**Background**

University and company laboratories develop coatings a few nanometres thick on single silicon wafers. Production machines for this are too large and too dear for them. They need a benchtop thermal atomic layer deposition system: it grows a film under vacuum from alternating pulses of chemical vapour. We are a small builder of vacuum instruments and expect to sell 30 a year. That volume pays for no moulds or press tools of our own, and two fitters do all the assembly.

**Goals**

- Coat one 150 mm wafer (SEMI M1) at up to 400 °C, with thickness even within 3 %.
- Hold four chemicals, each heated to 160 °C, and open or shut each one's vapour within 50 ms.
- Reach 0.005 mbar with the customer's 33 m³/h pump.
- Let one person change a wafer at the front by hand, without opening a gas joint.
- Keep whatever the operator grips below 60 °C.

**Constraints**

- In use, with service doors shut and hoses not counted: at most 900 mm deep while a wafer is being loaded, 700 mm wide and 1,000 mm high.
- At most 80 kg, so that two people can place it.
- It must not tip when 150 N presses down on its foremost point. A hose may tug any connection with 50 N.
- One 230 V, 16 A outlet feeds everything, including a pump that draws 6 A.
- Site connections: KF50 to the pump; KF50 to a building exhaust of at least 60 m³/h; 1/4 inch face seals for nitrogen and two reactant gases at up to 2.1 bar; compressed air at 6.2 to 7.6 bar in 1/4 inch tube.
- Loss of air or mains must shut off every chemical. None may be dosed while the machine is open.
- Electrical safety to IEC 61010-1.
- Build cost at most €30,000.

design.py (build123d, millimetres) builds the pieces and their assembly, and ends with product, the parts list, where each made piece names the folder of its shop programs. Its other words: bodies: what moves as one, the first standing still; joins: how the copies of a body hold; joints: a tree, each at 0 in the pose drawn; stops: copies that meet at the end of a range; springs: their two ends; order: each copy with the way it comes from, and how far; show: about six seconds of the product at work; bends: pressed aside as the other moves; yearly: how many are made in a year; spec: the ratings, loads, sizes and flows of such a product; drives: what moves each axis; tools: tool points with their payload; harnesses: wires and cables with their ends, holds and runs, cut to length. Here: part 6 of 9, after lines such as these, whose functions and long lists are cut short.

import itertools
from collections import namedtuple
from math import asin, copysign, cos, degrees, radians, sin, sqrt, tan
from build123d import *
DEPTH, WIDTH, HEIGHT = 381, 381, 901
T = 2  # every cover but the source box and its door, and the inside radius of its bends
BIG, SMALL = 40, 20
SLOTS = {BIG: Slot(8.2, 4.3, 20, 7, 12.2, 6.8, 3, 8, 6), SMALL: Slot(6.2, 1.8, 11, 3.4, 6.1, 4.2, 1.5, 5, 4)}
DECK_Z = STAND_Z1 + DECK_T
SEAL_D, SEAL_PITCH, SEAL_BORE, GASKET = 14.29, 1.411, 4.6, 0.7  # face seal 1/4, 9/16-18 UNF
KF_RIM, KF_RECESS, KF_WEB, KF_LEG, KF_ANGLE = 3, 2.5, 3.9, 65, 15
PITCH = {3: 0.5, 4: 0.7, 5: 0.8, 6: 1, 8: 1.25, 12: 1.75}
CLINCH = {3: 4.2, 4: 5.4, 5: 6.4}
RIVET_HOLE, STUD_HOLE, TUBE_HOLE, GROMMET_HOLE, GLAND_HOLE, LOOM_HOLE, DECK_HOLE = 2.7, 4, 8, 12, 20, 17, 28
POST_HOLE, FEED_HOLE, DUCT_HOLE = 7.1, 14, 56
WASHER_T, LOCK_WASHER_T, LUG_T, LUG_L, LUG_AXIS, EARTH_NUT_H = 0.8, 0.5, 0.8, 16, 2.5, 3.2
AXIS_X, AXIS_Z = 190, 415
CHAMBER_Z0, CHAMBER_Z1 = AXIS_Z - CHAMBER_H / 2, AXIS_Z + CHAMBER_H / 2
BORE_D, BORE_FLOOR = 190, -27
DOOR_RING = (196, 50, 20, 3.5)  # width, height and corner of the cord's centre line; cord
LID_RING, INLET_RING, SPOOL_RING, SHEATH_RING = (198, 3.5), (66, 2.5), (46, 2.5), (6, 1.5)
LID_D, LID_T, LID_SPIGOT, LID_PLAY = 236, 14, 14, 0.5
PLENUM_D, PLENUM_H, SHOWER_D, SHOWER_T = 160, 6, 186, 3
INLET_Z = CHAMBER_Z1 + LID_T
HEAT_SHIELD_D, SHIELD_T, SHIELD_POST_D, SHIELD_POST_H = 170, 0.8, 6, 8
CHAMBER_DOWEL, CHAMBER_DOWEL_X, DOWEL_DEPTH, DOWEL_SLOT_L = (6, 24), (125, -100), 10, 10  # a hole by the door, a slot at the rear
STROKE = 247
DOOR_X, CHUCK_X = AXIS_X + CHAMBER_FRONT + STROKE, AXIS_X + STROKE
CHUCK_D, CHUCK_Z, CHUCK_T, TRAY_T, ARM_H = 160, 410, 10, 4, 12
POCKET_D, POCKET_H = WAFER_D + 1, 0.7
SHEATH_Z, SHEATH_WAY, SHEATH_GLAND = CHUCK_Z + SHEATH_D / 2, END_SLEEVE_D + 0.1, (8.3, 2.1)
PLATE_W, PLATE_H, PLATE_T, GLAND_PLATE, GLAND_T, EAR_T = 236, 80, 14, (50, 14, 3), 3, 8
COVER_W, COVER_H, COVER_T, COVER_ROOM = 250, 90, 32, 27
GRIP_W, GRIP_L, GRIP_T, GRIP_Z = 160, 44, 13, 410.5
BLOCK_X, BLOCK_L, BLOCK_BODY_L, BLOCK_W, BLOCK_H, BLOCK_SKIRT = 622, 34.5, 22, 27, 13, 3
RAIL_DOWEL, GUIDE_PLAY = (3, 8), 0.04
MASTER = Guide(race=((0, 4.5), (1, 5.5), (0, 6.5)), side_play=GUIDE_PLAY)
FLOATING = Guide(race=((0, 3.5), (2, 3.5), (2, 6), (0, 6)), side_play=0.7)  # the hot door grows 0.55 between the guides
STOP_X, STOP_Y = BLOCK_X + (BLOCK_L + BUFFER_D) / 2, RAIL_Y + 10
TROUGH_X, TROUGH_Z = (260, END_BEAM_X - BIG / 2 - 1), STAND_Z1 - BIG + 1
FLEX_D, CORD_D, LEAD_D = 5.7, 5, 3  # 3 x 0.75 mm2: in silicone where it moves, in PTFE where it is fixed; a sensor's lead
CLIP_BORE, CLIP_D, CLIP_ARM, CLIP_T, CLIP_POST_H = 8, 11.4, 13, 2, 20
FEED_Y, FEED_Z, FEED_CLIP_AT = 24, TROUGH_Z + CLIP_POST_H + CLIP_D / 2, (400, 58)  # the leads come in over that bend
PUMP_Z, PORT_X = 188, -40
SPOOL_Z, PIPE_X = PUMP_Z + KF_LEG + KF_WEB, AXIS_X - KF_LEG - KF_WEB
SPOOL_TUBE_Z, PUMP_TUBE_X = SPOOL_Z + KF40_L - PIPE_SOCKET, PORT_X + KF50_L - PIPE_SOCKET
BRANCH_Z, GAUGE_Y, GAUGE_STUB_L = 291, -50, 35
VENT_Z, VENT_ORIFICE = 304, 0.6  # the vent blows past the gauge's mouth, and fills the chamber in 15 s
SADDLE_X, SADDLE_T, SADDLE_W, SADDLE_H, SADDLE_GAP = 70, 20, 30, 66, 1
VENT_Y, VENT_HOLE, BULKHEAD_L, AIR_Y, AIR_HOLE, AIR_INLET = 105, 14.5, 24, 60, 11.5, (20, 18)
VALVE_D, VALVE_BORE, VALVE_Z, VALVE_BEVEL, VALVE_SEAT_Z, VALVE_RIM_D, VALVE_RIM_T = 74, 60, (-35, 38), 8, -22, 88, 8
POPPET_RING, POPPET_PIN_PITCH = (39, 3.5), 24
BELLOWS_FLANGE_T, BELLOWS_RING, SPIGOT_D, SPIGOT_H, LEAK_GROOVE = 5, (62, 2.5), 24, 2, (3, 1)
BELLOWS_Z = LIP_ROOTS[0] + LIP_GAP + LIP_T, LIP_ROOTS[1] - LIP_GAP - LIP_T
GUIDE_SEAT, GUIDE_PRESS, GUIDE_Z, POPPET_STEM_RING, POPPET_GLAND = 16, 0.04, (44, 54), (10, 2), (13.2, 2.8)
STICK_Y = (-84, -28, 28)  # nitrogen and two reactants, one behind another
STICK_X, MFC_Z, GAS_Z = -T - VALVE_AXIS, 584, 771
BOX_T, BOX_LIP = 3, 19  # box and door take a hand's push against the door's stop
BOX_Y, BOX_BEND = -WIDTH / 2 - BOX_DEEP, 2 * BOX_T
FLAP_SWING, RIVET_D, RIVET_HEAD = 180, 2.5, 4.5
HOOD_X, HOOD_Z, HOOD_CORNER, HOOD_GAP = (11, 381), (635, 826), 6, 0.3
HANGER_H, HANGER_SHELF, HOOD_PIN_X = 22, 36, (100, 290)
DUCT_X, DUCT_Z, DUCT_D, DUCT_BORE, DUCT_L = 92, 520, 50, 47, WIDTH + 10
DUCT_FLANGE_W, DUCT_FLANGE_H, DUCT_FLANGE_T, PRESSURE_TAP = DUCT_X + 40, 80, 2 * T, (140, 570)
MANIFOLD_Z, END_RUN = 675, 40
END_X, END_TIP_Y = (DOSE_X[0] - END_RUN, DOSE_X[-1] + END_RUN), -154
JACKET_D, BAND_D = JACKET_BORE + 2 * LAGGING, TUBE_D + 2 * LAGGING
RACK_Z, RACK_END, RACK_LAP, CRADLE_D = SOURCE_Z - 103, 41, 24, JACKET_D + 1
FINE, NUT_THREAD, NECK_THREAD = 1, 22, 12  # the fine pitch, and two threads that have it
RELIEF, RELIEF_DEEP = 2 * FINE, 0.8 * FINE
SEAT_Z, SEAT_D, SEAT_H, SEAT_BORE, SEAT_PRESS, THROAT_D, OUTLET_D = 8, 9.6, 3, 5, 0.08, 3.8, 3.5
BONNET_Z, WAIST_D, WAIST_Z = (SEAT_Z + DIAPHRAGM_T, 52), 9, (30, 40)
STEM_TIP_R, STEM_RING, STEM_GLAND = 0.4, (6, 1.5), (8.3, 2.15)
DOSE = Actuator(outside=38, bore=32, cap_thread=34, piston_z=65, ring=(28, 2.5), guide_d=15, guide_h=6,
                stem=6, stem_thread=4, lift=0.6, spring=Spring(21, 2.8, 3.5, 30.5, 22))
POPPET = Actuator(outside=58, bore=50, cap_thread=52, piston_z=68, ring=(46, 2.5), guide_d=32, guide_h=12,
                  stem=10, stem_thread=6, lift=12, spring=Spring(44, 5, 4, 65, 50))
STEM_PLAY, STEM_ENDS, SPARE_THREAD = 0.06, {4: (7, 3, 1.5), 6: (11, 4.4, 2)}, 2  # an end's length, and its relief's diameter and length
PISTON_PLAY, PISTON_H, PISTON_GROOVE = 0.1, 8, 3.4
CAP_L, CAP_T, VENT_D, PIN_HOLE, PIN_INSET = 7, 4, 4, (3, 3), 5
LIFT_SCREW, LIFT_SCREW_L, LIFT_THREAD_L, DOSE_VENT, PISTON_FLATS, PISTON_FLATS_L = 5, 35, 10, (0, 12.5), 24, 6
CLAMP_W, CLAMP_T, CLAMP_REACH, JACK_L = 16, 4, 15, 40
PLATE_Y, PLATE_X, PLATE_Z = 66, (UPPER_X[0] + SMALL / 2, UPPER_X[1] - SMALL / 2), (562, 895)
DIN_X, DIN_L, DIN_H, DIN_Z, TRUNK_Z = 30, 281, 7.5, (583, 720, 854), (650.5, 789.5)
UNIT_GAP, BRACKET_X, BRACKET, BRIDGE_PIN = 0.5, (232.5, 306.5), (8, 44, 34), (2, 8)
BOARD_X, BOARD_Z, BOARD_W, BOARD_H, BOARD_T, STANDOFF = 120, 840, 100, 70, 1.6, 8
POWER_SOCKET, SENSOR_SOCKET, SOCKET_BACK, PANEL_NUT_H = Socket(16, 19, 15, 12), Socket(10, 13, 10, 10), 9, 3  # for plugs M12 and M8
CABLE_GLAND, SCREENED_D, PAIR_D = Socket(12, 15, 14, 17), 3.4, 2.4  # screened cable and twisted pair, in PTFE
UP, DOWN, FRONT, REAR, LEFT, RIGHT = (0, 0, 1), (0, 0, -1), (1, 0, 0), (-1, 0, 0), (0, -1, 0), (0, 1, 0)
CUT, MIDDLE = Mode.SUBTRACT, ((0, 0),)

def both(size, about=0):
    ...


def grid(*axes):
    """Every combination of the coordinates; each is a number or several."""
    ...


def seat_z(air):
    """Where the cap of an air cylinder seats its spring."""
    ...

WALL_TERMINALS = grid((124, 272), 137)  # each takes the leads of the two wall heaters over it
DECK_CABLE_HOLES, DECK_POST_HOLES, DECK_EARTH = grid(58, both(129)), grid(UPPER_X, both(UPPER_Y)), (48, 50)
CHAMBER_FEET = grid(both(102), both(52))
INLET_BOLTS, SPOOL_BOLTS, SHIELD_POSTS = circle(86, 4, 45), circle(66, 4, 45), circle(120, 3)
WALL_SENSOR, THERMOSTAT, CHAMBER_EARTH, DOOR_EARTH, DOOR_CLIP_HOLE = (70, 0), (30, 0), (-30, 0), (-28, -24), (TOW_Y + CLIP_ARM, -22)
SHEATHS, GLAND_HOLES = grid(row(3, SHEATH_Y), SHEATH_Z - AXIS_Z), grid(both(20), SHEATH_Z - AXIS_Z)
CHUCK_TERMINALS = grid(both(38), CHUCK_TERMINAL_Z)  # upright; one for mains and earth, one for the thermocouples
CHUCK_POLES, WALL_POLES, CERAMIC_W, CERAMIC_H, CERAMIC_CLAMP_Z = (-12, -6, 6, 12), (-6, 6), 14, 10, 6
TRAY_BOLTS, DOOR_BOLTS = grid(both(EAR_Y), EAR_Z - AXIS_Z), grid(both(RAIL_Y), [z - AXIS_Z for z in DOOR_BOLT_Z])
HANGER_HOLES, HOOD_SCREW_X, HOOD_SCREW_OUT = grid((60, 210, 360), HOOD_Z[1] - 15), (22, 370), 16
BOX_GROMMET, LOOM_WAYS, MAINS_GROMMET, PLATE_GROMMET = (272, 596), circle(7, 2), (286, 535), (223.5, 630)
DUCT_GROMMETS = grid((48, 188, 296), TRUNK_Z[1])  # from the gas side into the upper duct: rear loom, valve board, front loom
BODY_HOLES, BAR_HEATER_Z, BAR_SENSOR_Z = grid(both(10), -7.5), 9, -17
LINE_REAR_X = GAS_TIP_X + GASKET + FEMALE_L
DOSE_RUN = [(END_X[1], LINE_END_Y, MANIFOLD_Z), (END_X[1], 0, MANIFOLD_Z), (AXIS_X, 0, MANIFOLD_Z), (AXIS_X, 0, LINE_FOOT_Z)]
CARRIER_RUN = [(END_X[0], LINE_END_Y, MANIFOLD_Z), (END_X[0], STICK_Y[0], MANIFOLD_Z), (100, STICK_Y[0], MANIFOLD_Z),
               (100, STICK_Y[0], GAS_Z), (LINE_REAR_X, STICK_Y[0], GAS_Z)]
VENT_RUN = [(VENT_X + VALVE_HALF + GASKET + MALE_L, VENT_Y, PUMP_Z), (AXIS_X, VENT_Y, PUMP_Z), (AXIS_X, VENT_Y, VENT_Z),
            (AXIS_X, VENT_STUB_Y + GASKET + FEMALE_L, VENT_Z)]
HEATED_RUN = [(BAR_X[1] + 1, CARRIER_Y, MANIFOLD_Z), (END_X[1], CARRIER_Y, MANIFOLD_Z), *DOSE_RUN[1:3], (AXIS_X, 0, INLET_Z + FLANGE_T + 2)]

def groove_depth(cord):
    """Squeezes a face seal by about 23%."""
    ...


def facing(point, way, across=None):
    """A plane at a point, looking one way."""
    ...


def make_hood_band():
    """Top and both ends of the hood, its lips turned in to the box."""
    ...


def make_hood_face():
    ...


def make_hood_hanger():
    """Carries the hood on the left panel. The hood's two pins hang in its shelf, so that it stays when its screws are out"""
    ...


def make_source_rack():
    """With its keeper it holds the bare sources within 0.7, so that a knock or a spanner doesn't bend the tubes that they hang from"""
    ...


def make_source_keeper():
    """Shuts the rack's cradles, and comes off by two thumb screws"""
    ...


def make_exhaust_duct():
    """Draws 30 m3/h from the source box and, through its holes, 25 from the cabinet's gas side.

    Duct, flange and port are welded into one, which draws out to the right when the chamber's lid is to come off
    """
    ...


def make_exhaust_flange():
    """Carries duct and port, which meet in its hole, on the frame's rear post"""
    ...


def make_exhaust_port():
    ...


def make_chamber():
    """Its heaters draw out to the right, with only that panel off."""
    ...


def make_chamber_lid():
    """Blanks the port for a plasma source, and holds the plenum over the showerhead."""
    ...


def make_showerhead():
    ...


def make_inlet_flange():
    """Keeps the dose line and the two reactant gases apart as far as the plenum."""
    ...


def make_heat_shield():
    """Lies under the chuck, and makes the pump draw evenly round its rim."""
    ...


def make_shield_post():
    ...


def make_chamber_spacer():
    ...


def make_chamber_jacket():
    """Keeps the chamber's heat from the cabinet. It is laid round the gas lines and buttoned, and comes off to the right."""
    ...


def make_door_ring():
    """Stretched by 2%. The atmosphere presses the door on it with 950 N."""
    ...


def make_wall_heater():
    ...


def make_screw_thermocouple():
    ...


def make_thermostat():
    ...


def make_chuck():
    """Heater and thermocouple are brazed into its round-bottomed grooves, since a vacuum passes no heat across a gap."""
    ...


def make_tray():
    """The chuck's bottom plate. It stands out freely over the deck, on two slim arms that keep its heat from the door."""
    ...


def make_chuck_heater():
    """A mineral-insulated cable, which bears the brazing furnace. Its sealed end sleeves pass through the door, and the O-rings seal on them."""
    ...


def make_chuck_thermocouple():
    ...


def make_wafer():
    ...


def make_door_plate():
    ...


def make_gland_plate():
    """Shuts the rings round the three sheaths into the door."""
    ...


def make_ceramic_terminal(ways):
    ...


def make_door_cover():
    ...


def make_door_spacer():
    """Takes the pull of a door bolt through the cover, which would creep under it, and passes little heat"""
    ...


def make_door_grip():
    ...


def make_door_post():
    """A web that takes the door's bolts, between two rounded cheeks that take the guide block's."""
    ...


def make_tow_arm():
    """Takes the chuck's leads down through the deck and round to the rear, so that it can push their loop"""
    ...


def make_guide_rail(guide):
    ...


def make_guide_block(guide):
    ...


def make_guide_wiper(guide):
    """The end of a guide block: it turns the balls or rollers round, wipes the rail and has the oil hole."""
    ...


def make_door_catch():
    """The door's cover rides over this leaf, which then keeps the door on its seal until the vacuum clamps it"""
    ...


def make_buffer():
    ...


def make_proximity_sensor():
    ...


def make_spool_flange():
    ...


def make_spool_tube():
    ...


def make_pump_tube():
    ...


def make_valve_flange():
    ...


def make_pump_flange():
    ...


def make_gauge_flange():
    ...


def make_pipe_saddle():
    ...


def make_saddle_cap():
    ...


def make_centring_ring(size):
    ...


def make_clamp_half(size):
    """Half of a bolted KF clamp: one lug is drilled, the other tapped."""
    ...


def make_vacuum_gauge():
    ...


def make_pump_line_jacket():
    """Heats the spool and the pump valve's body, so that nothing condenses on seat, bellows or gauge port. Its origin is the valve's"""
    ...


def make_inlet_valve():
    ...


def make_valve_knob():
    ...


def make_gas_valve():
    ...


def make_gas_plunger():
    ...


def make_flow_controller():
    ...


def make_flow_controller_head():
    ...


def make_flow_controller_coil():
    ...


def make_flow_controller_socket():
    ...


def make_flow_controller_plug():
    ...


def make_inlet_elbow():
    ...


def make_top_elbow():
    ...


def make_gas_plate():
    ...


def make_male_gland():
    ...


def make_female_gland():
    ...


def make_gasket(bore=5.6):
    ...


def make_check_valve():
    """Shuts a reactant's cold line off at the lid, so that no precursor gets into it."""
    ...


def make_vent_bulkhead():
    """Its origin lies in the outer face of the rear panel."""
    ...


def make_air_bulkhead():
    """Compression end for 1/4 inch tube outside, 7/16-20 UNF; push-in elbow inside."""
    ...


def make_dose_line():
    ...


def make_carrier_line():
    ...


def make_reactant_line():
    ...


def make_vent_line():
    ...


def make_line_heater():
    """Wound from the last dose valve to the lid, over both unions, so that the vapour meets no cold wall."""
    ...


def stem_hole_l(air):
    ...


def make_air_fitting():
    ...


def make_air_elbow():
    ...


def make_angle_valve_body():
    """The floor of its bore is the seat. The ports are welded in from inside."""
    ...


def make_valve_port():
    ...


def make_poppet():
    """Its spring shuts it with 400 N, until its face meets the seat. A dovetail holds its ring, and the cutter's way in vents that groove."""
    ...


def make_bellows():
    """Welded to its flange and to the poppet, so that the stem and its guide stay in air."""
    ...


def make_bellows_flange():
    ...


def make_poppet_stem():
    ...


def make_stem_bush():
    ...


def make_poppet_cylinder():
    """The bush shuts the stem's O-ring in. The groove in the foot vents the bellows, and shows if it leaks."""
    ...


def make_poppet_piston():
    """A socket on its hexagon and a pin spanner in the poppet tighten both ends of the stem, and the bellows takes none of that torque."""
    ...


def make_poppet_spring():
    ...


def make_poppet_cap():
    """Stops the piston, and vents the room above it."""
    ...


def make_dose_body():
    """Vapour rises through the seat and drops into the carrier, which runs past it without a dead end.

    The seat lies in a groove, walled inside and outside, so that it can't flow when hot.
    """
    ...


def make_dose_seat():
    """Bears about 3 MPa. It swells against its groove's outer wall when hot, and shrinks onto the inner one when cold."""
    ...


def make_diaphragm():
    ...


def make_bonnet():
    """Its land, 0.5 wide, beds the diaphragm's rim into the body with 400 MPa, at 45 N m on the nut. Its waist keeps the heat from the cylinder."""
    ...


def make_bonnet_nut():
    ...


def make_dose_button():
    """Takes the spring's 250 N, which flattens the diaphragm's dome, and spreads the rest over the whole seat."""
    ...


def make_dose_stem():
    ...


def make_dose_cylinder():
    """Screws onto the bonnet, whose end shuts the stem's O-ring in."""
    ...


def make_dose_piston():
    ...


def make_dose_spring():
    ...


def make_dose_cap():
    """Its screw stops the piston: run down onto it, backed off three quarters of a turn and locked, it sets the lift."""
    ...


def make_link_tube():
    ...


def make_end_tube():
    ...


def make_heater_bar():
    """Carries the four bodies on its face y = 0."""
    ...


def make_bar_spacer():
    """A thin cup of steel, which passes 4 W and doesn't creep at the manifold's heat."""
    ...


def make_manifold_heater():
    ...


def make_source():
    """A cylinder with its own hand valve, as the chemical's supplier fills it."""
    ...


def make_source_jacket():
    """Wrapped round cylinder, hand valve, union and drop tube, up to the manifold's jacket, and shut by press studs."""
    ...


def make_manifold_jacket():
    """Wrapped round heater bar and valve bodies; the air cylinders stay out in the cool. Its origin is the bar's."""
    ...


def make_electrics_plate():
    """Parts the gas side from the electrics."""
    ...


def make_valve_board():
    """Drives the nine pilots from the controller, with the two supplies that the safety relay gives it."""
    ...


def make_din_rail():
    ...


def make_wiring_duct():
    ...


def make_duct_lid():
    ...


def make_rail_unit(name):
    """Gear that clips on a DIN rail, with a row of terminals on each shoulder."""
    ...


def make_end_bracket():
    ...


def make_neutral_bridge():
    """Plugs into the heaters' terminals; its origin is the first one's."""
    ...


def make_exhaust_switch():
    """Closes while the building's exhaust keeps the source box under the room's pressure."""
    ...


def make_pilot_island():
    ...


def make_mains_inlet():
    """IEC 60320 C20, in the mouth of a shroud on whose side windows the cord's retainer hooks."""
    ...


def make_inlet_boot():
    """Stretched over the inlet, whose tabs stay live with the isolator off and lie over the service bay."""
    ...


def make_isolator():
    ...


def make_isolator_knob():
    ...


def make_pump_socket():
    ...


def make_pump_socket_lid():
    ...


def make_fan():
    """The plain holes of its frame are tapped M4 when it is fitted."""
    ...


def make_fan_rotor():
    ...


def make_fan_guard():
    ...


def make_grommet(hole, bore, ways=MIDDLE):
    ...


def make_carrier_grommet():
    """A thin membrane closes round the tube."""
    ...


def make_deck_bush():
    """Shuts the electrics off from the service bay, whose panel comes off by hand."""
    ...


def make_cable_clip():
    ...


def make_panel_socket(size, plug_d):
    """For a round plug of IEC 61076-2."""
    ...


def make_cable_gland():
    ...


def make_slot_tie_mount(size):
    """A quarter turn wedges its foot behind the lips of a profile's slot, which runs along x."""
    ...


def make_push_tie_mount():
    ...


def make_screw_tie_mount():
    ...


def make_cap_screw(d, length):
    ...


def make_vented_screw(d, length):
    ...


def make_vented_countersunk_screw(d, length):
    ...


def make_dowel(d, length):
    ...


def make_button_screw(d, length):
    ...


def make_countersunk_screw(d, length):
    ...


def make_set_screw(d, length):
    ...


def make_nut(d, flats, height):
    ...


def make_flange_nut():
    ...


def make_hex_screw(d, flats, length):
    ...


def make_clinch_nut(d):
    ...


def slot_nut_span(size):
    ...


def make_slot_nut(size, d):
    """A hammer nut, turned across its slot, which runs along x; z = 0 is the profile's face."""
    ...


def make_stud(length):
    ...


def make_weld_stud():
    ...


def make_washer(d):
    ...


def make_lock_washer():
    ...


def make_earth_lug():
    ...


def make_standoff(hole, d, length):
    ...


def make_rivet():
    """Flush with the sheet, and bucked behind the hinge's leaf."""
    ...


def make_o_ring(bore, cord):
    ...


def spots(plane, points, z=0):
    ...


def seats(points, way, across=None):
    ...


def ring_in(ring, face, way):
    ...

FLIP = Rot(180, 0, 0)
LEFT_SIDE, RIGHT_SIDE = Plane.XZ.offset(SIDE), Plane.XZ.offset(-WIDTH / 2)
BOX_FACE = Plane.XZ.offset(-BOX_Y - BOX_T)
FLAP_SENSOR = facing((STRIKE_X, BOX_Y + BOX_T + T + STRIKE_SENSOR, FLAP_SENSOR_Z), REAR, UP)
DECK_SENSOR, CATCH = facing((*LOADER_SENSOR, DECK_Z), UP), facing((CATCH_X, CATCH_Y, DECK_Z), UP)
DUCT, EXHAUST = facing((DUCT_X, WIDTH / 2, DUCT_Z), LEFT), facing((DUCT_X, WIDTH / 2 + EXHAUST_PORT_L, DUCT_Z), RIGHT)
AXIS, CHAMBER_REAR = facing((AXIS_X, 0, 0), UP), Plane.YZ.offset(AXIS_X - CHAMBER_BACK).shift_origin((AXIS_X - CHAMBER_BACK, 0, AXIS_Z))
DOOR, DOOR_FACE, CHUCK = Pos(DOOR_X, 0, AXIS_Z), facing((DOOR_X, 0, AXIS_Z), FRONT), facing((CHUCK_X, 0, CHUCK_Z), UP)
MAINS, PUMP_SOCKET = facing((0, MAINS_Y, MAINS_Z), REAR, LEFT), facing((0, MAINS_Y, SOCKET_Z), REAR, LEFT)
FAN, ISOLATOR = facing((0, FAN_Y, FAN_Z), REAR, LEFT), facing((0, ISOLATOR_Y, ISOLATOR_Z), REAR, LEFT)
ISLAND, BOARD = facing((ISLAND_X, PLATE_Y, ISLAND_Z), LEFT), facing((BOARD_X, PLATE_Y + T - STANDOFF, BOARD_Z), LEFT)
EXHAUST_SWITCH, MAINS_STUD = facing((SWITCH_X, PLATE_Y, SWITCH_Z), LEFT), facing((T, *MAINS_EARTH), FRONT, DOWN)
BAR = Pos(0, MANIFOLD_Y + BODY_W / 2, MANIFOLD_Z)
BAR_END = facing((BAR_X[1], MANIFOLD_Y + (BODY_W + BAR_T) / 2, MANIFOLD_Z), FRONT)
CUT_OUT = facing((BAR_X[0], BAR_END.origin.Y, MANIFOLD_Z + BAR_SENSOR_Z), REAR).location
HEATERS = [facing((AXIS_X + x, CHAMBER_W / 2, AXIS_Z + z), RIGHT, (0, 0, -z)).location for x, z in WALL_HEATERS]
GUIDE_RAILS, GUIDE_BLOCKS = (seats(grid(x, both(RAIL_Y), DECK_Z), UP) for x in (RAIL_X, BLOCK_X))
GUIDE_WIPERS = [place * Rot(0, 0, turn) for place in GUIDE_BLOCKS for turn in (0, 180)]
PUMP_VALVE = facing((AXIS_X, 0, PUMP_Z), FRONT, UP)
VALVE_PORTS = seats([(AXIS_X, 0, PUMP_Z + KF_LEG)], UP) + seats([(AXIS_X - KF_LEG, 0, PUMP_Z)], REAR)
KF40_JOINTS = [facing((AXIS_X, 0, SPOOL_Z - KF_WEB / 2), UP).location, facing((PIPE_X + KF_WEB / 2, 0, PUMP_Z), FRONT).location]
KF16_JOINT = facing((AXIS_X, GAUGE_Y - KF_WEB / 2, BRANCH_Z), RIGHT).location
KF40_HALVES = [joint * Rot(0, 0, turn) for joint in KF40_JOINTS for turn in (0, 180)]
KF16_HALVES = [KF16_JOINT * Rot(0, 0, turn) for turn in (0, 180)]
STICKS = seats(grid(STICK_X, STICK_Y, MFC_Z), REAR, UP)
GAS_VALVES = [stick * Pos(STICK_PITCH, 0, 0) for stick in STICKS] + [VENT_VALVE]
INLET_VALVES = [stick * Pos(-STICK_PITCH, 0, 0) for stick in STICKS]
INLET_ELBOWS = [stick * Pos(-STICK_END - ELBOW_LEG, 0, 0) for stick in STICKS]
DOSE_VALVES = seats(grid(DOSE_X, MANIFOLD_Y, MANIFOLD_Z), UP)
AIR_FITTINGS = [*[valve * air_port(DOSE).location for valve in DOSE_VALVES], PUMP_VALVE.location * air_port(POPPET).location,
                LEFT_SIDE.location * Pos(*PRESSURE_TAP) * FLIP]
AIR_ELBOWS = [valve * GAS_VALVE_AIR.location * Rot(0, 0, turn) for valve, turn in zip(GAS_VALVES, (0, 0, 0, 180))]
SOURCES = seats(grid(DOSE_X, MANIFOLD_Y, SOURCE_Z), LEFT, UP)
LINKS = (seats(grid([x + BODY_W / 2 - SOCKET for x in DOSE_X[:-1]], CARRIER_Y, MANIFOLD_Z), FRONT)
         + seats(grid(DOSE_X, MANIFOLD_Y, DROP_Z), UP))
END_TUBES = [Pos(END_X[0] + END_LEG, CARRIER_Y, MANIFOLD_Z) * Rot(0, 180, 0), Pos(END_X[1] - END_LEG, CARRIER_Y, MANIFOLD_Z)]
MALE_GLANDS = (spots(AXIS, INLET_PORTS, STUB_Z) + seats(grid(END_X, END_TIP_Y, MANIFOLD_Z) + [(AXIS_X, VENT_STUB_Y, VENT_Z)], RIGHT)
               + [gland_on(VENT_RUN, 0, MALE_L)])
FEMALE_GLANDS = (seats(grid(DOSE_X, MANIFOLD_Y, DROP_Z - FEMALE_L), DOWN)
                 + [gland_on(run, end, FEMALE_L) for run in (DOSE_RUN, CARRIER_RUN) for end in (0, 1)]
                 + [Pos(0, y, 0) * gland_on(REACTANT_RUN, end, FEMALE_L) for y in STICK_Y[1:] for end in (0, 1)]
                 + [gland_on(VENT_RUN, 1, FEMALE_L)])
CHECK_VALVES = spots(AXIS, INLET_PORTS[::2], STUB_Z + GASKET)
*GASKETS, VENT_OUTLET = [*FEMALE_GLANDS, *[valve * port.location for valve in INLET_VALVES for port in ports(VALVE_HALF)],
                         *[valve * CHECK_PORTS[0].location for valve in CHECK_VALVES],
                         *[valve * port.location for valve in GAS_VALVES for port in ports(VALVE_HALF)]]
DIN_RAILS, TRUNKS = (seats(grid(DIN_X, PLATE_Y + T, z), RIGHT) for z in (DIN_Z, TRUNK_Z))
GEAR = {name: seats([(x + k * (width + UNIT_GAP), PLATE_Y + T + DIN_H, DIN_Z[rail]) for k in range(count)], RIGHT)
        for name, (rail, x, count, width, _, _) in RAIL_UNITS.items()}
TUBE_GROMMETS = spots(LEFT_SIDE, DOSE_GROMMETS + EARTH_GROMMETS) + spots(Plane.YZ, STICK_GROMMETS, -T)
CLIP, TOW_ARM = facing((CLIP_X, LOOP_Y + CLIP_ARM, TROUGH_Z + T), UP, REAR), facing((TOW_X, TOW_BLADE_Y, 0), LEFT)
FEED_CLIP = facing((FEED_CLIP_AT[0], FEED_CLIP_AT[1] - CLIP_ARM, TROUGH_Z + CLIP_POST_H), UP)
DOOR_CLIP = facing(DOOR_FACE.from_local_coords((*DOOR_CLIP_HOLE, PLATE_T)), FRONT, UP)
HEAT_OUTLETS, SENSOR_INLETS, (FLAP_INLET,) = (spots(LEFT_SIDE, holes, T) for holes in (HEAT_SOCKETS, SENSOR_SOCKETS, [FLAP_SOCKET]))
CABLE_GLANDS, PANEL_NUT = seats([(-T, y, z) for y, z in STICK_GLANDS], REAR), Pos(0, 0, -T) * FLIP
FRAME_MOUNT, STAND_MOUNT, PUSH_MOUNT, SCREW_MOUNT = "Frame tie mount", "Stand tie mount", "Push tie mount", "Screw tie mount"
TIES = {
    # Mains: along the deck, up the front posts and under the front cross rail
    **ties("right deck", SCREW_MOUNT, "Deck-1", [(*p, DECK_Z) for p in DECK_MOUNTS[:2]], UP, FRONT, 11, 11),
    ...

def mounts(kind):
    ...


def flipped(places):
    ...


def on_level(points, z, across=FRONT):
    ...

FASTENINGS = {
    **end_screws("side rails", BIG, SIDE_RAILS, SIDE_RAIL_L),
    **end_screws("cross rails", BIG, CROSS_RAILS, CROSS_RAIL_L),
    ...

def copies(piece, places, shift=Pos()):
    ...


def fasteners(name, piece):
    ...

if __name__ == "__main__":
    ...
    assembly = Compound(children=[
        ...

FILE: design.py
        Pos(0, BOX_Y - HOOD_GAP, HOOD_Z[1] - T) * make_hood_band(),  # Hood band-1
        BOX_FACE.offset(BOX_T + HOOD_GAP).location * make_hood_face(),  # Hood face-1
        *copies(make_weld_stud(), seats(grid(HOOD_PIN_X, -WIDTH / 2 - HOOD_SCREW_OUT, HOOD_Z[1] - T), DOWN)),  # Weld pin
        LEFT_SIDE.offset(T).location * make_hood_hanger(),  # Hood hanger-1
        LEFT_SIDE.offset(T).location * make_source_rack(),  # Source rack-1
        Pos(0, 0, RACK_Z) * make_source_keeper(),  # Source keeper-1
        DUCT.location * make_exhaust_duct(),  # Exhaust duct-1
        RIGHT_SIDE.offset(T - DUCT_FLANGE_T).location * make_exhaust_flange(),  # Exhaust flange-1
        EXHAUST.location * make_exhaust_port(),  # Exhaust port-1
        *copies(make_proximity_sensor(), [DECK_SENSOR.location, FLAP_SENSOR.location]),  # Proximity sensor

        Pos(AXIS_X, 0, AXIS_Z) * make_chamber(),  # Chamber-1
        *copies(make_chamber_spacer(), spots(AXIS, CHAMBER_FEET, DECK_Z)),  # Chamber spacer

        Pos(AXIS_X, 0, CHAMBER_Z1) * make_chamber_lid(),  # Chamber lid-1
        Pos(AXIS_X, 0, CHAMBER_Z1 - LID_SPIGOT - SHOWER_T) * make_showerhead(),  # Showerhead-1
        Pos(AXIS_X, 0, INLET_Z) * make_inlet_flange(),  # Inlet flange-1
        Pos(AXIS_X, 0, AXIS_Z + BORE_FLOOR + SHIELD_POST_H) * make_heat_shield(),  # Heat shield-1
        *copies(make_shield_post(), spots(AXIS, SHIELD_POSTS, AXIS_Z + BORE_FLOOR)),  # Shield post
        Pos(AXIS_X, 0, AXIS_Z) * make_chamber_jacket(),  # Chamber jacket-1
        DOOR_FACE.offset(DOOR_RING[3] / 2 - groove_depth(DOOR_RING[3]) - STROKE).location * make_door_ring(),  # Door O-ring-1
        ring_in(LID_RING, CHAMBER_Z1, -1) * make_o_ring(*LID_RING),  # Lid O-ring-1
        ring_in(INLET_RING, INLET_Z, 1) * make_o_ring(*INLET_RING),  # Inlet O-ring-1
        ring_in(SPOOL_RING, CHAMBER_Z0, -1) * make_o_ring(*SPOOL_RING),  # Spool O-ring-1
        *copies(make_wall_heater(), HEATERS),  # Wall heater
        *copies(make_ceramic_terminal(WALL_POLES), on_level(WALL_TERMINALS, DECK_Z)),  # Heater terminal
        *copies(make_screw_thermocouple(), flipped(spots(CHAMBER_REAR, [WALL_SENSOR])) + spots(BAR_END, [(0, BAR_SENSOR_Z)])),  # Screw thermocouple
        CHAMBER_REAR.location * Pos(*THERMOSTAT) * FLIP * make_thermostat(),  # Thermostat-1

        GUIDE_RAILS[1] * make_guide_rail(MASTER),  # Guide rail-1
        GUIDE_BLOCKS[1] * make_guide_block(MASTER),  # Guide block-1
        *copies(make_guide_wiper(MASTER), GUIDE_WIPERS[2:]),  # Guide wiper
        GUIDE_RAILS[0] * make_guide_rail(FLOATING),  # Floating rail-1
        GUIDE_BLOCKS[0] * make_guide_block(FLOATING),  # Floating block-1
        *copies(make_guide_wiper(FLOATING), GUIDE_WIPERS[:2]),  # Floating wiper
        *copies(make_buffer(), seats(grid(STOP_X, both(STOP_Y), DECK_Z), UP)),  # Buffer
        CATCH.location * make_door_catch(),  # Door catch-1
        *copies(make_door_post(), GUIDE_BLOCKS, Pos(0, 0, BLOCK_H)),  # Door post
        DOOR * make_door_plate(),  # Door plate-1
        DOOR * make_door_cover(),  # Door cover-1
        *copies(make_door_spacer(), spots(DOOR_FACE, DOOR_BOLTS, PLATE_T)),  # Door spacer
        Pos(DOOR_X + COVER_T, 0, GRIP_Z) * make_door_grip(),  # Door grip-1
        TOW_ARM.location * make_tow_arm(),  # Tow arm-1
        facing((DOOR_X + PLATE_T, 0, SHEATH_Z), FRONT).location * make_gland_plate(),  # Gland plate-1
        *copies(make_o_ring(*SHEATH_RING), spots(DOOR_FACE, SHEATHS, PLATE_T - 1)),  # Sheath O-ring
        *copies(make_ceramic_terminal(CHUCK_POLES), spots(DOOR_FACE, CHUCK_TERMINALS, PLATE_T)),  # Chuck terminal
        CHUCK.location * make_tray(),  # Tray-1
        CHUCK.location * make_chuck(),  # Chuck-1
        Pos(CHUCK_X, 0, SHEATH_Z) * make_chuck_heater(),  # Chuck heater-1
        Pos(CHUCK_X, 0, SHEATH_Z) * make_chuck_thermocouple(),  # Chuck thermocouple-1
        CHUCK.offset(CHUCK_T - POCKET_H).location * make_wafer(),  # Wafer-1

        Pos(AXIS_X, 0, DECK_Z) * make_spool_flange(),  # Spool flange-1
        Pos(AXIS_X, 0, SPOOL_TUBE_Z) * make_spool_tube(),  # Spool tube-1
        *copies(make_valve_flange(), seats([(AXIS_X, 0, SPOOL_Z)], DOWN) + seats([(PIPE_X, 0, PUMP_Z)], FRONT)),  # Valve flange
        facing((AXIS_X, GAUGE_Y, BRANCH_Z), LEFT).location * make_gauge_flange(),  # Gauge flange-1
        facing((PUMP_TUBE_X, 0, PUMP_Z), FRONT).location * make_pump_tube(),  # Pump tube-1
        facing((PORT_X, 0, PUMP_Z), REAR).location * make_pump_flange(),  # Pump flange-1
        Pos(SADDLE_X, 0, PUMP_Z) * make_pipe_saddle(),  # Pipe saddle-1
        Pos(SADDLE_X, 0, PUMP_Z) * make_saddle_cap(),  # Saddle cap-1
        KF16_JOINT * Pos(0, 0, -KF_WEB / 2) * make_vacuum_gauge(),  # Vacuum gauge-1
        Pos(AXIS_X, 0, PUMP_Z) * make_pump_line_jacket(),  # Pump line jacket-1
        *copies(make_centring_ring(40), KF40_JOINTS),  # KF40 centring ring
        *copies(make_o_ring(42, 5), KF40_JOINTS),  # KF40 O-ring
        *copies(make_clamp_half(40), KF40_HALVES),  # KF40 clamp half
        KF16_JOINT * make_centring_ring(16),  # KF16 centring ring-1
        KF16_JOINT * make_o_ring(18, 5),  # KF16 O-ring-1
        *copies(make_clamp_half(16), KF16_HALVES),  # KF16 clamp half

        PUMP_VALVE.location * make_angle_valve_body(),  # Angle valve body-1
        *copies(make_valve_port(), VALVE_PORTS),  # Valve port
        PUMP_VALVE.location * make_poppet(),  # Poppet-1
        PUMP_VALVE.offset(VALVE_SEAT_Z + groove_depth(POPPET_RING[1]) / 2).location * make_o_ring(*POPPET_RING),  # Poppet O-ring-1
        PUMP_VALVE.offset(BELLOWS_Z[0]).location * make_bellows(),  # Bellows-1
        PUMP_VALVE.location * make_bellows_flange(),  # Bellows flange-1
        PUMP_VALVE.offset(VALVE_Z[1] + groove_depth(BELLOWS_RING[1]) / 2).location * make_o_ring(*BELLOWS_RING),  # Valve body O-ring-1
        PUMP_VALVE.location * make_poppet_stem(),  # Poppet stem-1
        PUMP_VALVE.offset(GUIDE_Z[0]).location * make_stem_bush(),  # Stem bush-1
        PUMP_VALVE.offset(GUIDE_Z[1] + POPPET_GLAND[1] / 2).location * make_o_ring(*POPPET_STEM_RING),  # Poppet stem O-ring-1
        PUMP_VALVE.location * make_poppet_cylinder(),  # Poppet cylinder-1
        PUMP_VALVE.location * make_poppet_piston(),  # Poppet piston-1
        PUMP_VALVE.offset(POPPET.piston_z + PISTON_H / 2).location * make_o_ring(*POPPET.ring),  # Poppet piston O-ring-1
        PUMP_VALVE.offset(POPPET.piston_z + PISTON_H).location * make_poppet_spring(),  # Poppet spring-1
        PUMP_VALVE.location * make_poppet_cap(),  # Poppet cap-1

        Plane.YZ.offset(-T).location * make_gas_plate(),  # Gas plate-1
        *copies(make_inlet_elbow(), INLET_ELBOWS),  # Inlet elbow
        *copies(make_inlet_valve(), INLET_VALVES),  # Inlet valve
        *copies(make_valve_knob(), INLET_VALVES),  # Inlet knob
        *copies(make_flow_controller(), STICKS),  # Flow controller
        *copies(make_flow_controller_head(), STICKS),  # Flow controller head
        *copies(make_flow_controller_coil(), STICKS),  # Flow controller coil
        *copies(make_flow_controller_socket(), STICKS),  # Flow controller socket
        *copies(make_flow_controller_plug(), STICKS),  # Flow controller plug
        *copies(make_gas_valve(), GAS_VALVES),  # Gas valve
        *copies(make_gas_plunger(), GAS_VALVES),  # Gas plunger
        *copies(make_air_elbow(), AIR_ELBOWS),  # Air elbow
        *copies(make_top_elbow(), STICKS, Pos(GAS_Z - MFC_Z, 0, 0)),  # Top elbow
        Pos(0, VENT_Y, PUMP_Z) * make_vent_bulkhead(),  # Vent bulkhead-1
        facing((0, VENT_Y, PUMP_Z), REAR).location * make_nut(SEAL_D, 19, 5),  # Vent bulkhead nut-1
        Pos(0, AIR_Y, PUMP_Z) * make_air_bulkhead(),  # Air bulkhead-1
        facing((0, AIR_Y, PUMP_Z), REAR).location * make_nut(11.11, 16, 5),  # Air bulkhead nut-1
        Pos(DOSE_RUN[0]) * make_dose_line(),  # Dose line-1
        Pos(HEATED_RUN[0]) * make_line_heater(),  # Line heater-1
        Pos(CARRIER_RUN[0]) * make_carrier_line(),  # Carrier line-1
        *copies(make_reactant_line(), seats(grid(LINE_REAR_X, STICK_Y[1:], GAS_Z), UP)),  # Reactant line
        Pos(VENT_RUN[0]) * make_vent_line(),  # Vent line-1
        *copies(make_male_gland(), MALE_GLANDS),  # Male gland
        *copies(make_female_gland(), FEMALE_GLANDS),  # Female gland
        *copies(make_check_valve(), CHECK_VALVES),  # Check valve
        *copies(make_gasket(), GASKETS),  # Gasket
        VENT_OUTLET * make_gasket(VENT_ORIFICE),  # Orifice gasket-1

        BAR * make_heater_bar(),  # Heater bar-1
        *copies(make_bar_spacer(), FASTENINGS["heater bar nuts"][1], Pos(0, 0, T)),  # Bar spacer
        BAR_END.location * Pos(0, BAR_HEATER_Z) * make_manifold_heater(),  # Manifold heater-1
        CUT_OUT * make_thermostat(),  # Manifold cut-out-1
        *copies(make_link_tube(), LINKS),  # Link tube
        *copies(make_end_tube(), END_TUBES),  # End tube
        *copies(make_dose_body(), DOSE_VALVES),  # Dose body
        *copies(make_dose_seat(), DOSE_VALVES, Pos(0, 0, SEAT_Z - SEAT_H)),  # Dose seat
        *copies(make_diaphragm(), DOSE_VALVES, Pos(0, 0, SEAT_Z)),  # Diaphragm
        *copies(make_dose_button(), DOSE_VALVES),  # Dose button
        *copies(make_bonnet(), DOSE_VALVES),  # Bonnet
        *copies(make_bonnet_nut(), DOSE_VALVES),  # Bonnet nut
        *copies(make_dose_stem(), DOSE_VALVES),  # Dose stem
        *copies(make_o_ring(*STEM_RING), DOSE_VALVES, Pos(0, 0, BONNET_Z[1] + 1)),  # Stem O-ring
        *copies(make_dose_cylinder(), DOSE_VALVES),  # Dose cylinder
        *copies(make_dose_piston(), DOSE_VALVES),  # Dose piston
        *copies(make_o_ring(*DOSE.ring), DOSE_VALVES, Pos(0, 0, DOSE.piston_z + PISTON_H / 2)),  # Piston O-ring
        *copies(make_dose_spring(), DOSE_VALVES, Pos(0, 0, DOSE.piston_z + PISTON_H)),  # Dose spring
        *copies(make_dose_cap(), DOSE_VALVES),  # Dose cap
        *copies(make_air_fitting(), AIR_FITTINGS),  # Air fitting
        BAR * make_manifold_jacket(),  # Manifold jacket-1
        *copies(make_source(), SOURCES),  # Source
        *copies(make_valve_knob(), SOURCES),  # Source knob
        *copies(make_source_jacket(), SOURCES),  # Source jacket

        Plane.XZ.offset(-PLATE_Y - T).location * make_electrics_plate(),  # Electrics plate-1
        *copies(make_din_rail(), DIN_RAILS),  # DIN rail
        *copies(make_wiring_duct(), TRUNKS),  # Wiring duct
        *copies(make_duct_lid(), TRUNKS),  # Duct lid
        *copies(make_rail_unit("Mains filter"), GEAR["Mains filter"]),  # Mains filter
        *copies(make_rail_unit("Heat breaker"), GEAR["Heat breaker"]),  # Heat breaker
        *copies(make_rail_unit("Breaker"), GEAR["Breaker"]),  # Breaker
        *copies(make_rail_unit("Contactor"), GEAR["Contactor"]),  # Contactor
        *copies(make_rail_unit("Terminal"), GEAR["Terminal"]),  # Terminal
        *copies(make_end_bracket(), seats(grid(BRACKET_X, PLATE_Y + T + DIN_H, DIN_Z[0]), RIGHT)),  # End bracket
        GEAR["Terminal"][0] * make_neutral_bridge(),  # Neutral bridge-1
        *copies(make_rail_unit("Solid state relay"), GEAR["Solid state relay"]),  # Solid state relay
        *copies(make_rail_unit("Temperature limiter"), GEAR["Temperature limiter"]),  # Temperature limiter
        *copies(make_rail_unit("Fuse module"), GEAR["Fuse module"]),  # Fuse module
        *copies(make_rail_unit("Power supply"), GEAR["Power supply"]),  # Power supply
        *copies(make_rail_unit("Controller"), GEAR["Controller"]),  # Controller
        *copies(make_rail_unit("Thermocouple module"), GEAR["Thermocouple module"]),  # Thermocouple module
        *copies(make_rail_unit("Safety relay"), GEAR["Safety relay"]),  # Safety relay
        ISLAND.location * make_pilot_island(),  # Pilot island-1
        EXHAUST_SWITCH.location * make_exhaust_switch(),  # Exhaust switch-1
        BOARD.location * make_valve_board(),  # Valve board-1
        MAINS.location * make_mains_inlet(),  # Mains inlet-1
        MAINS.location * make_inlet_boot(),  # Inlet boot-1
        ISOLATOR.location * make_isolator(),  # Isolator-1
        ISOLATOR.location * make_isolator_knob(),  # Isolator knob-1
        PUMP_SOCKET.location * make_pump_socket(),  # Pump socket-1
        PUMP_SOCKET.location * make_pump_socket_lid(),  # Pump socket face-1
        FAN.offset(-T).location * FLIP * make_fan(),  # Fan-1
        FAN.offset(-T).location * FLIP * make_fan_rotor(),  # Fan rotor-1
        FAN.location * make_fan_guard(),  # Fan guard-1
        *copies(make_grommet(GROMMET_HOLE, 7), spots(Plane.XZ, [PLATE_GROMMET], -PLATE_Y - T)),  # Grommet
        *copies(make_grommet(TUBE_HOLE, 4), TUBE_GROMMETS),  # Tube grommet
        LEFT_SIDE.location * Pos(*BOX_GROMMET) * make_grommet(LOOM_HOLE, LEAD_D, LOOM_WAYS),  # Loom grommet-1
        LEFT_SIDE.location * Pos(*MAINS_GROMMET) * make_grommet(GROMMET_HOLE, 4.5),  # Mains grommet-1
        *copies(make_grommet(LOOM_HOLE, 13), spots(Plane.XZ, DUCT_GROMMETS, -PLATE_Y - T)),  # Plate grommet
        LEFT_SIDE.location * Pos(DUCT_X, DUCT_Z) * make_grommet(DUCT_HOLE, DUCT_D),  # Duct grommet-1
        LEFT_SIDE.location * Pos(END_X[0], MANIFOLD_Z) * make_carrier_grommet(),  # Carrier grommet-1
        LEFT_SIDE.location * Pos(END_X[1], MANIFOLD_Z) * make_grommet(GLAND_HOLE, BAND_D),  # Line grommet-1
        facing((TROUGH_X[0], FEED_Y, FEED_Z), FRONT).location * make_grommet(FEED_HOLE, CLIP_BORE),  # Trough grommet-1
        *copies(make_deck_bush(), on_level(DECK_CABLE_HOLES, DECK_Z)),  # Deck bush
        *copies(make_cable_clip(), [CLIP.location, DOOR_CLIP.location, FEED_CLIP.location]),  # Cable clip
        *copies(make_panel_socket(POWER_SOCKET, 12), HEAT_OUTLETS),  # Jacket socket
        *copies(make_nut(*POWER_SOCKET[:2], PANEL_NUT_H), HEAT_OUTLETS, PANEL_NUT),  # Jacket socket nut
        *copies(make_panel_socket(SENSOR_SOCKET, 8), SENSOR_INLETS),  # Thermocouple socket
        FLAP_INLET * make_panel_socket(SENSOR_SOCKET, 8),  # Sensor socket-1
        *copies(make_nut(*SENSOR_SOCKET[:2], PANEL_NUT_H), SENSOR_INLETS + [FLAP_INLET], PANEL_NUT),  # Sensor socket nut
        *copies(make_cable_gland(), CABLE_GLANDS),  # Cable gland
        *copies(make_nut(*CABLE_GLAND[:2], PANEL_NUT_H), CABLE_GLANDS, PANEL_NUT),  # Cable gland nut
        *copies(make_slot_tie_mount(SMALL), mounts(FRAME_MOUNT)),  # Frame tie mount
        *copies(make_slot_tie_mount(BIG), mounts(STAND_MOUNT)),  # Stand tie mount
        *copies(make_push_tie_mount(), mounts(PUSH_MOUNT)),  # Push tie mount
        *copies(make_screw_tie_mount(), mounts(SCREW_MOUNT)),  # Screw tie mount

        *fasteners("Button screw M3x6", make_button_screw(3, 6)),  # Button screw M3x6
        *fasteners("Button screw M3x8", make_button_screw(3, 8)),  # Button screw M3x8
        *fasteners("Button screw M3x16", make_button_screw(3, 16)),  # Button screw M3x16
        *fasteners("Button screw M4x6", make_button_screw(4, 6)),  # Button screw M4x6
        *fasteners("Button screw M4x8", make_button_screw(4, 8)),  # Button screw M4x8
        *fasteners("Button screw M4x10", make_button_screw(4, 10)),  # Button screw M4x10
        *fasteners("Button screw M4x16", make_button_screw(4, 16)),  # Button screw M4x16
        *fasteners("Button screw M5x12", make_button_screw(5, 12)),  # Button screw M5x12
        *fasteners("Button screw M8x20", make_button_screw(8, 20)),  # Button screw M8x20
        *fasteners("Cap screw M3x8", make_cap_screw(3, 8)),  # Cap screw M3x8
        *fasteners("Cap screw M3x16", make_cap_screw(3, 16)),  # Cap screw M3x16
        *fasteners("Cap screw M4x8", make_cap_screw(4, 8)),  # Cap screw M4x8
        *fasteners("Cap screw M4x16", make_cap_screw(4, 16)),  # Cap screw M4x16
        *fasteners("Cap screw M4x20", make_cap_screw(4, 20)),  # Cap screw M4x20
        *fasteners("Cap screw M4x25", make_cap_screw(4, 25)),  # Cap screw M4x25
        *fasteners("Cap screw M4x50", make_cap_screw(4, 50)),  # Cap screw M4x50

        *fasteners("Cap screw M5x20", make_cap_screw(5, 20)),  # Cap screw M5x20
        *fasteners("Cap screw M5x40", make_cap_screw(5, 40)),  # Cap screw M5x40
        *fasteners("Cap screw M6x25", make_cap_screw(6, 25)),  # Cap screw M6x25
        *fasteners("Cap screw M6x30", make_cap_screw(6, 30)),  # Cap screw M6x30
        *fasteners("Clinch nut M3", make_clinch_nut(3)),  # Clinch nut M3
        *fasteners("Clinch nut M4", make_clinch_nut(4)),  # Clinch nut M4
        *fasteners("Clinch nut M5", make_clinch_nut(5)),  # Clinch nut M5
        *fasteners("Countersunk screw M3x12", make_countersunk_screw(3, 12)),  # Countersunk screw M3x12
        *fasteners("Countersunk screw M4x16", make_countersunk_screw(4, 16)),  # Countersunk screw M4x16
        *fasteners("Countersunk screw M5x16", make_countersunk_screw(5, 16)),  # Countersunk screw M5x16
        *fasteners("Countersunk screw M6x16", make_countersunk_screw(6, 16)),  # Countersunk screw M6x16
        *fasteners("Dowel 3x8", make_dowel(*RAIL_DOWEL)),  # Dowel 3x8
        *fasteners("Dowel 6x24", make_dowel(*CHAMBER_DOWEL)),  # Dowel 6x24
        *fasteners("Earth lug M4", make_earth_lug()),  # Earth lug M4
        *fasteners("Flange nut M4", make_flange_nut()),  # Flange nut M4
        *fasteners("Hex screw M4x40", make_hex_screw(4, 7, JACK_L)),  # Hex screw M4x40
        *fasteners("Hex screw M5x35", make_hex_screw(LIFT_SCREW, 8, LIFT_SCREW_L)),  # Hex screw M5x35
        *fasteners("Lock washer M4", make_lock_washer()),  # Lock washer M4
        *fasteners("Nut M4", make_nut(4, 7, EARTH_NUT_H)),  # Nut M4
        *fasteners("Nut M5", make_nut(5, 8, 4.7)),  # Nut M5
        *fasteners("Nut M12", make_nut(12, 18, 10.8)),  # Nut M12
        *fasteners("Rivet", make_rivet()),  # Rivet
        *fasteners("Set screw M4x6", make_set_screw(4, 6)),  # Set screw M4x6
        *fasteners("Slot nut 20 M3", make_slot_nut(20, 3)),  # Slot nut 20 M3
        *fasteners("Slot nut 20 M4", make_slot_nut(20, 4)),  # Slot nut 20 M4
        *fasteners("Slot nut 40 M4", make_slot_nut(40, 4)),  # Slot nut 40 M4
        *fasteners("Slot nut 40 M6", make_slot_nut(40, 6)),  # Slot nut 40 M6
        *fasteners("Standoff M3x8", make_standoff(CLINCH[3], 3, STANDOFF)),  # Standoff M3x8
        *fasteners("Standoff M4x20", make_standoff(POST_HOLE, 4, CLIP_POST_H)),  # Standoff M4x20
        *fasteners("Stud M4x12", make_stud(12)),  # Stud M4x12
        *fasteners("Stud M4x16", make_stud(16)),  # Stud M4x16
        *fasteners("Vented countersunk screw M3x8", make_vented_countersunk_screw(3, 8)),  # Vented countersunk screw M3x8
        *fasteners("Vented screw M3x8", make_vented_screw(3, 8)),  # Vented screw M3x8
        *fasteners("Vented screw M3x16", make_vented_screw(3, 16)),  # Vented screw M3x16
        *fasteners("Vented screw M5x16", make_vented_screw(5, 16)),  # Vented screw M5x16
        *fasteners("Washer M4", make_washer(4)),  # Washer M4
        *fasteners("Washer M12", make_washer(12)),  # Washer M12
    ])


# ======== The product

def each(piece, first, last=None):
    """Names of copies: 1 to first, or first to last."""
    return [f"{piece}-{k}" for k in (range(first, last + 1) if last else range(1, first + 1))]


def named(fastening):
    """Names of the copies in one set of fasteners."""
    kind, places = FASTENINGS[fastening]
    earlier = list(FASTENINGS.values())[:list(FASTENINGS).index(fastening)]
    before = sum(len(others) for other, others in earlier if other == kind)
    return each(kind, before + 1, before + len(places))


def mount_of(tie):
    """The copy that carries a tie."""
    kind = TIES[tie].mount
    return f"{kind}-{[name for name in TIES if TIES[name].mount == kind].index(tie) + 1}"


def point(place, x=0, y=0, z=0):
    return [round(v, 3) for v in (place * Pos(x, y, z)).position]


def normal(place):
    return [round(v, 6) + 0.0 for v in Plane(place).z_dir]


def made(material, finish, *names, **more):
    return {name: {"folder": name.lower().replace(" ", "_"), "material": material, "finish": finish, **more} for name in names}


def bought(what, material, finish, grams, *threads):
    return {"bought": what, "material": material, "finish": finish, "grams": grams, **({"threads": list(threads)} if threads else {})}


def thread(male, d, pitch, z0, z1, on=Plane.XY, at=(0, 0)):
    return {"male": male, "d": d, "pitch": pitch, "from": point(on.location, *at, z0), "to": point(on.location, *at, z1)}


def tapped(d, z0, z1, holes=MIDDLE, on=Plane.XY):
    return [thread(False, d, PITCH[d], z0, z1, on, at) for at in holes]


def male_seals(*planes):
    return [thread(True, SEAL_D, SEAL_PITCH, -4.8, -15.7, on) for on in planes]


def female_seals(*planes):
    return [thread(False, SEAL_D, SEAL_PITCH, 12.7, 1, on) for on in planes]


def stem_thread(d, shoulder, way):
    length, _, relief = STEM_ENDS[d]
    return thread(True, d, PITCH[d], shoulder + way * length, shoulder + way * relief)


def air_cylinder(name, air, stem_foot=(), cylinder_foot=()):
    """The pieces of an air cylinder, with the threads by which stem and cylinder go on their valve."""
    seat, rim = seat_z(air), seat_z(air) + CAP_L
    return {**made("stainless steel 316", BRIGHT, f"{name} stem", threads=[stem_thread(air.stem_thread, air.piston_z, 1), *stem_foot]),
            **made(ALLOY, ANODISED, f"{name} cylinder", threads=[*cylinder_foot, thread(False, air.cap_thread, FINE, rim, seat)]),
            **made(ALLOY, ANODISED, f"{name} piston", threads=tapped(air.stem_thread, air.piston_z, air.piston_z + stem_hole_l(air))),
            **made(ALLOY, ANODISED, f"{name} cap", threads=[thread(True, air.cap_thread, FINE, seat, rim - RELIEF)]),
            **made("spring steel", "steel", f"{name} spring")}


def o_ring(bore, cord):
    return {"bought": f"ORING {bore}x{cord}", "material": "rubber FKM", "finish": "black rubber"}


def panel_part(what, size, grams):
    return bought(what, "brass", "nickel", grams, thread(True, size.thread, FINE, 0, -SOCKET_BACK))


def panel_nut(size):
    return bought(f"panel nut M{size.thread}x{FINE}", "brass", "nickel", size.thread / 5, thread(False, size.thread, FINE, 0, PANEL_NUT_H))


def standard_part(name):
    kind, _, size = name.rpartition(" ")
    if name == "Rivet":
        return {**bought(f"solid rivet {RIVET_D} x 8, countersunk 90 degrees", "aluminium 5052-H32", "aluminium", 0.1), "set": True}
    if kind == "Earth lug":
        return bought(f"crimped ring lug {size} for 2.5 mm2", "copper", "tin", 1)
    if kind == "Flange nut":
        return bought(f"serrated flange nut {size}, DIN 6923", "stainless steel 304", BRIGHT, 1.5, *tapped(4, 0, 4.65))
    if kind == "Lock washer":
        return bought(f"toothed lock washer {size}, DIN 6797 A", "stainless steel 304", BRIGHT, 0.1)
    if kind.startswith("Slot nut"):
        profile = int(kind.split()[-1])
        return bought(f"hammer nut {size} for slot {int(SLOTS[profile].mouth)}", "steel", "zinc steel", 5 if profile == BIG else 1.2,
                      *tapped(int(size[1:]), *slot_nut_span(profile)))
    if kind.startswith("Vented"):
        d, length = map(int, size[1:].split("x"))
        head, sunk = ("countersunk", 0.62 * d) if "countersunk" in kind else ("cap", 0)
        return bought(f"vented socket {head} screw {size}, A4", STEEL, BRIGHT, round(d * d * (length + 3 * (d - sunk)) / 170, 1),
                      thread(True, d, PITCH[d], -sunk, -length))
    return {"bought": f"{STANDARDS[kind]} {size}", "material": "stainless steel 304", "finish": BRIGHT}


STANDARDS = {"Cap screw": "ISO4762", "Button screw": "ISO7380", "Countersunk screw": "ISO10642", "Set screw": "ISO4026", "Hex screw": "ISO4017",
             "Nut": "ISO4032", "Washer": "ISO7089", "Clinch nut": "CLINCH", "Stud": "STUD", "Standoff": "STANDOFF", "Dowel": "ISO2338"}
SHEET, ALLOY, STEEL, BRIGHT = "aluminium 5052-H32", "aluminium 6061-T6", "stainless steel 316L", "stainless steel"
GREY, RED, HOOD_RED, TAN, ANODISED = "#c6c7c4 paint", "#7c0b0e paint", "#842820 paint", "#bfa67e plastic", "anodised aluminium"
FOOT = "levelling foot M12 x 55, pad 51"
GUIDE = "miniature ball guide, size 12, rail 290"
FLOATING_GUIDE = "miniature floating guide, size 12, rollers on flat races, 0.7 of side play each way, rail 290"
PIANO_HINGE = "continuous hinge 26 x 1.5 x 236"
T_LATCH = "quarter-turn latch with T handle and friction spring"
SCREEN_UNIT = "touchscreen panel 10 inch, 24 V 12 W"
STOP_UNIT = "emergency stop switch 22 mm, latching, two opening contacts"
GAS_VALVE = "pneumatic diaphragm valve 1/4, face seal, spring to close"
HAND_VALVE = "diaphragm hand valve 1/4, face seal"
MFC = "mass flow controller 200 sccm, face seal, 24 V 4 W"
SOURCE = "precursor cylinder 100 ml with hand valve, face seal 1/4"
ISOLATOR_UNIT = "rotary isolating switch with detent, two poles, 230 V 20 A"
SOCKET_UNIT = "surface socket for the pump, 230 V 6 A"
FAN_UNIT = "axial fan 60 x 25 with its motor, 24 V 2 W"
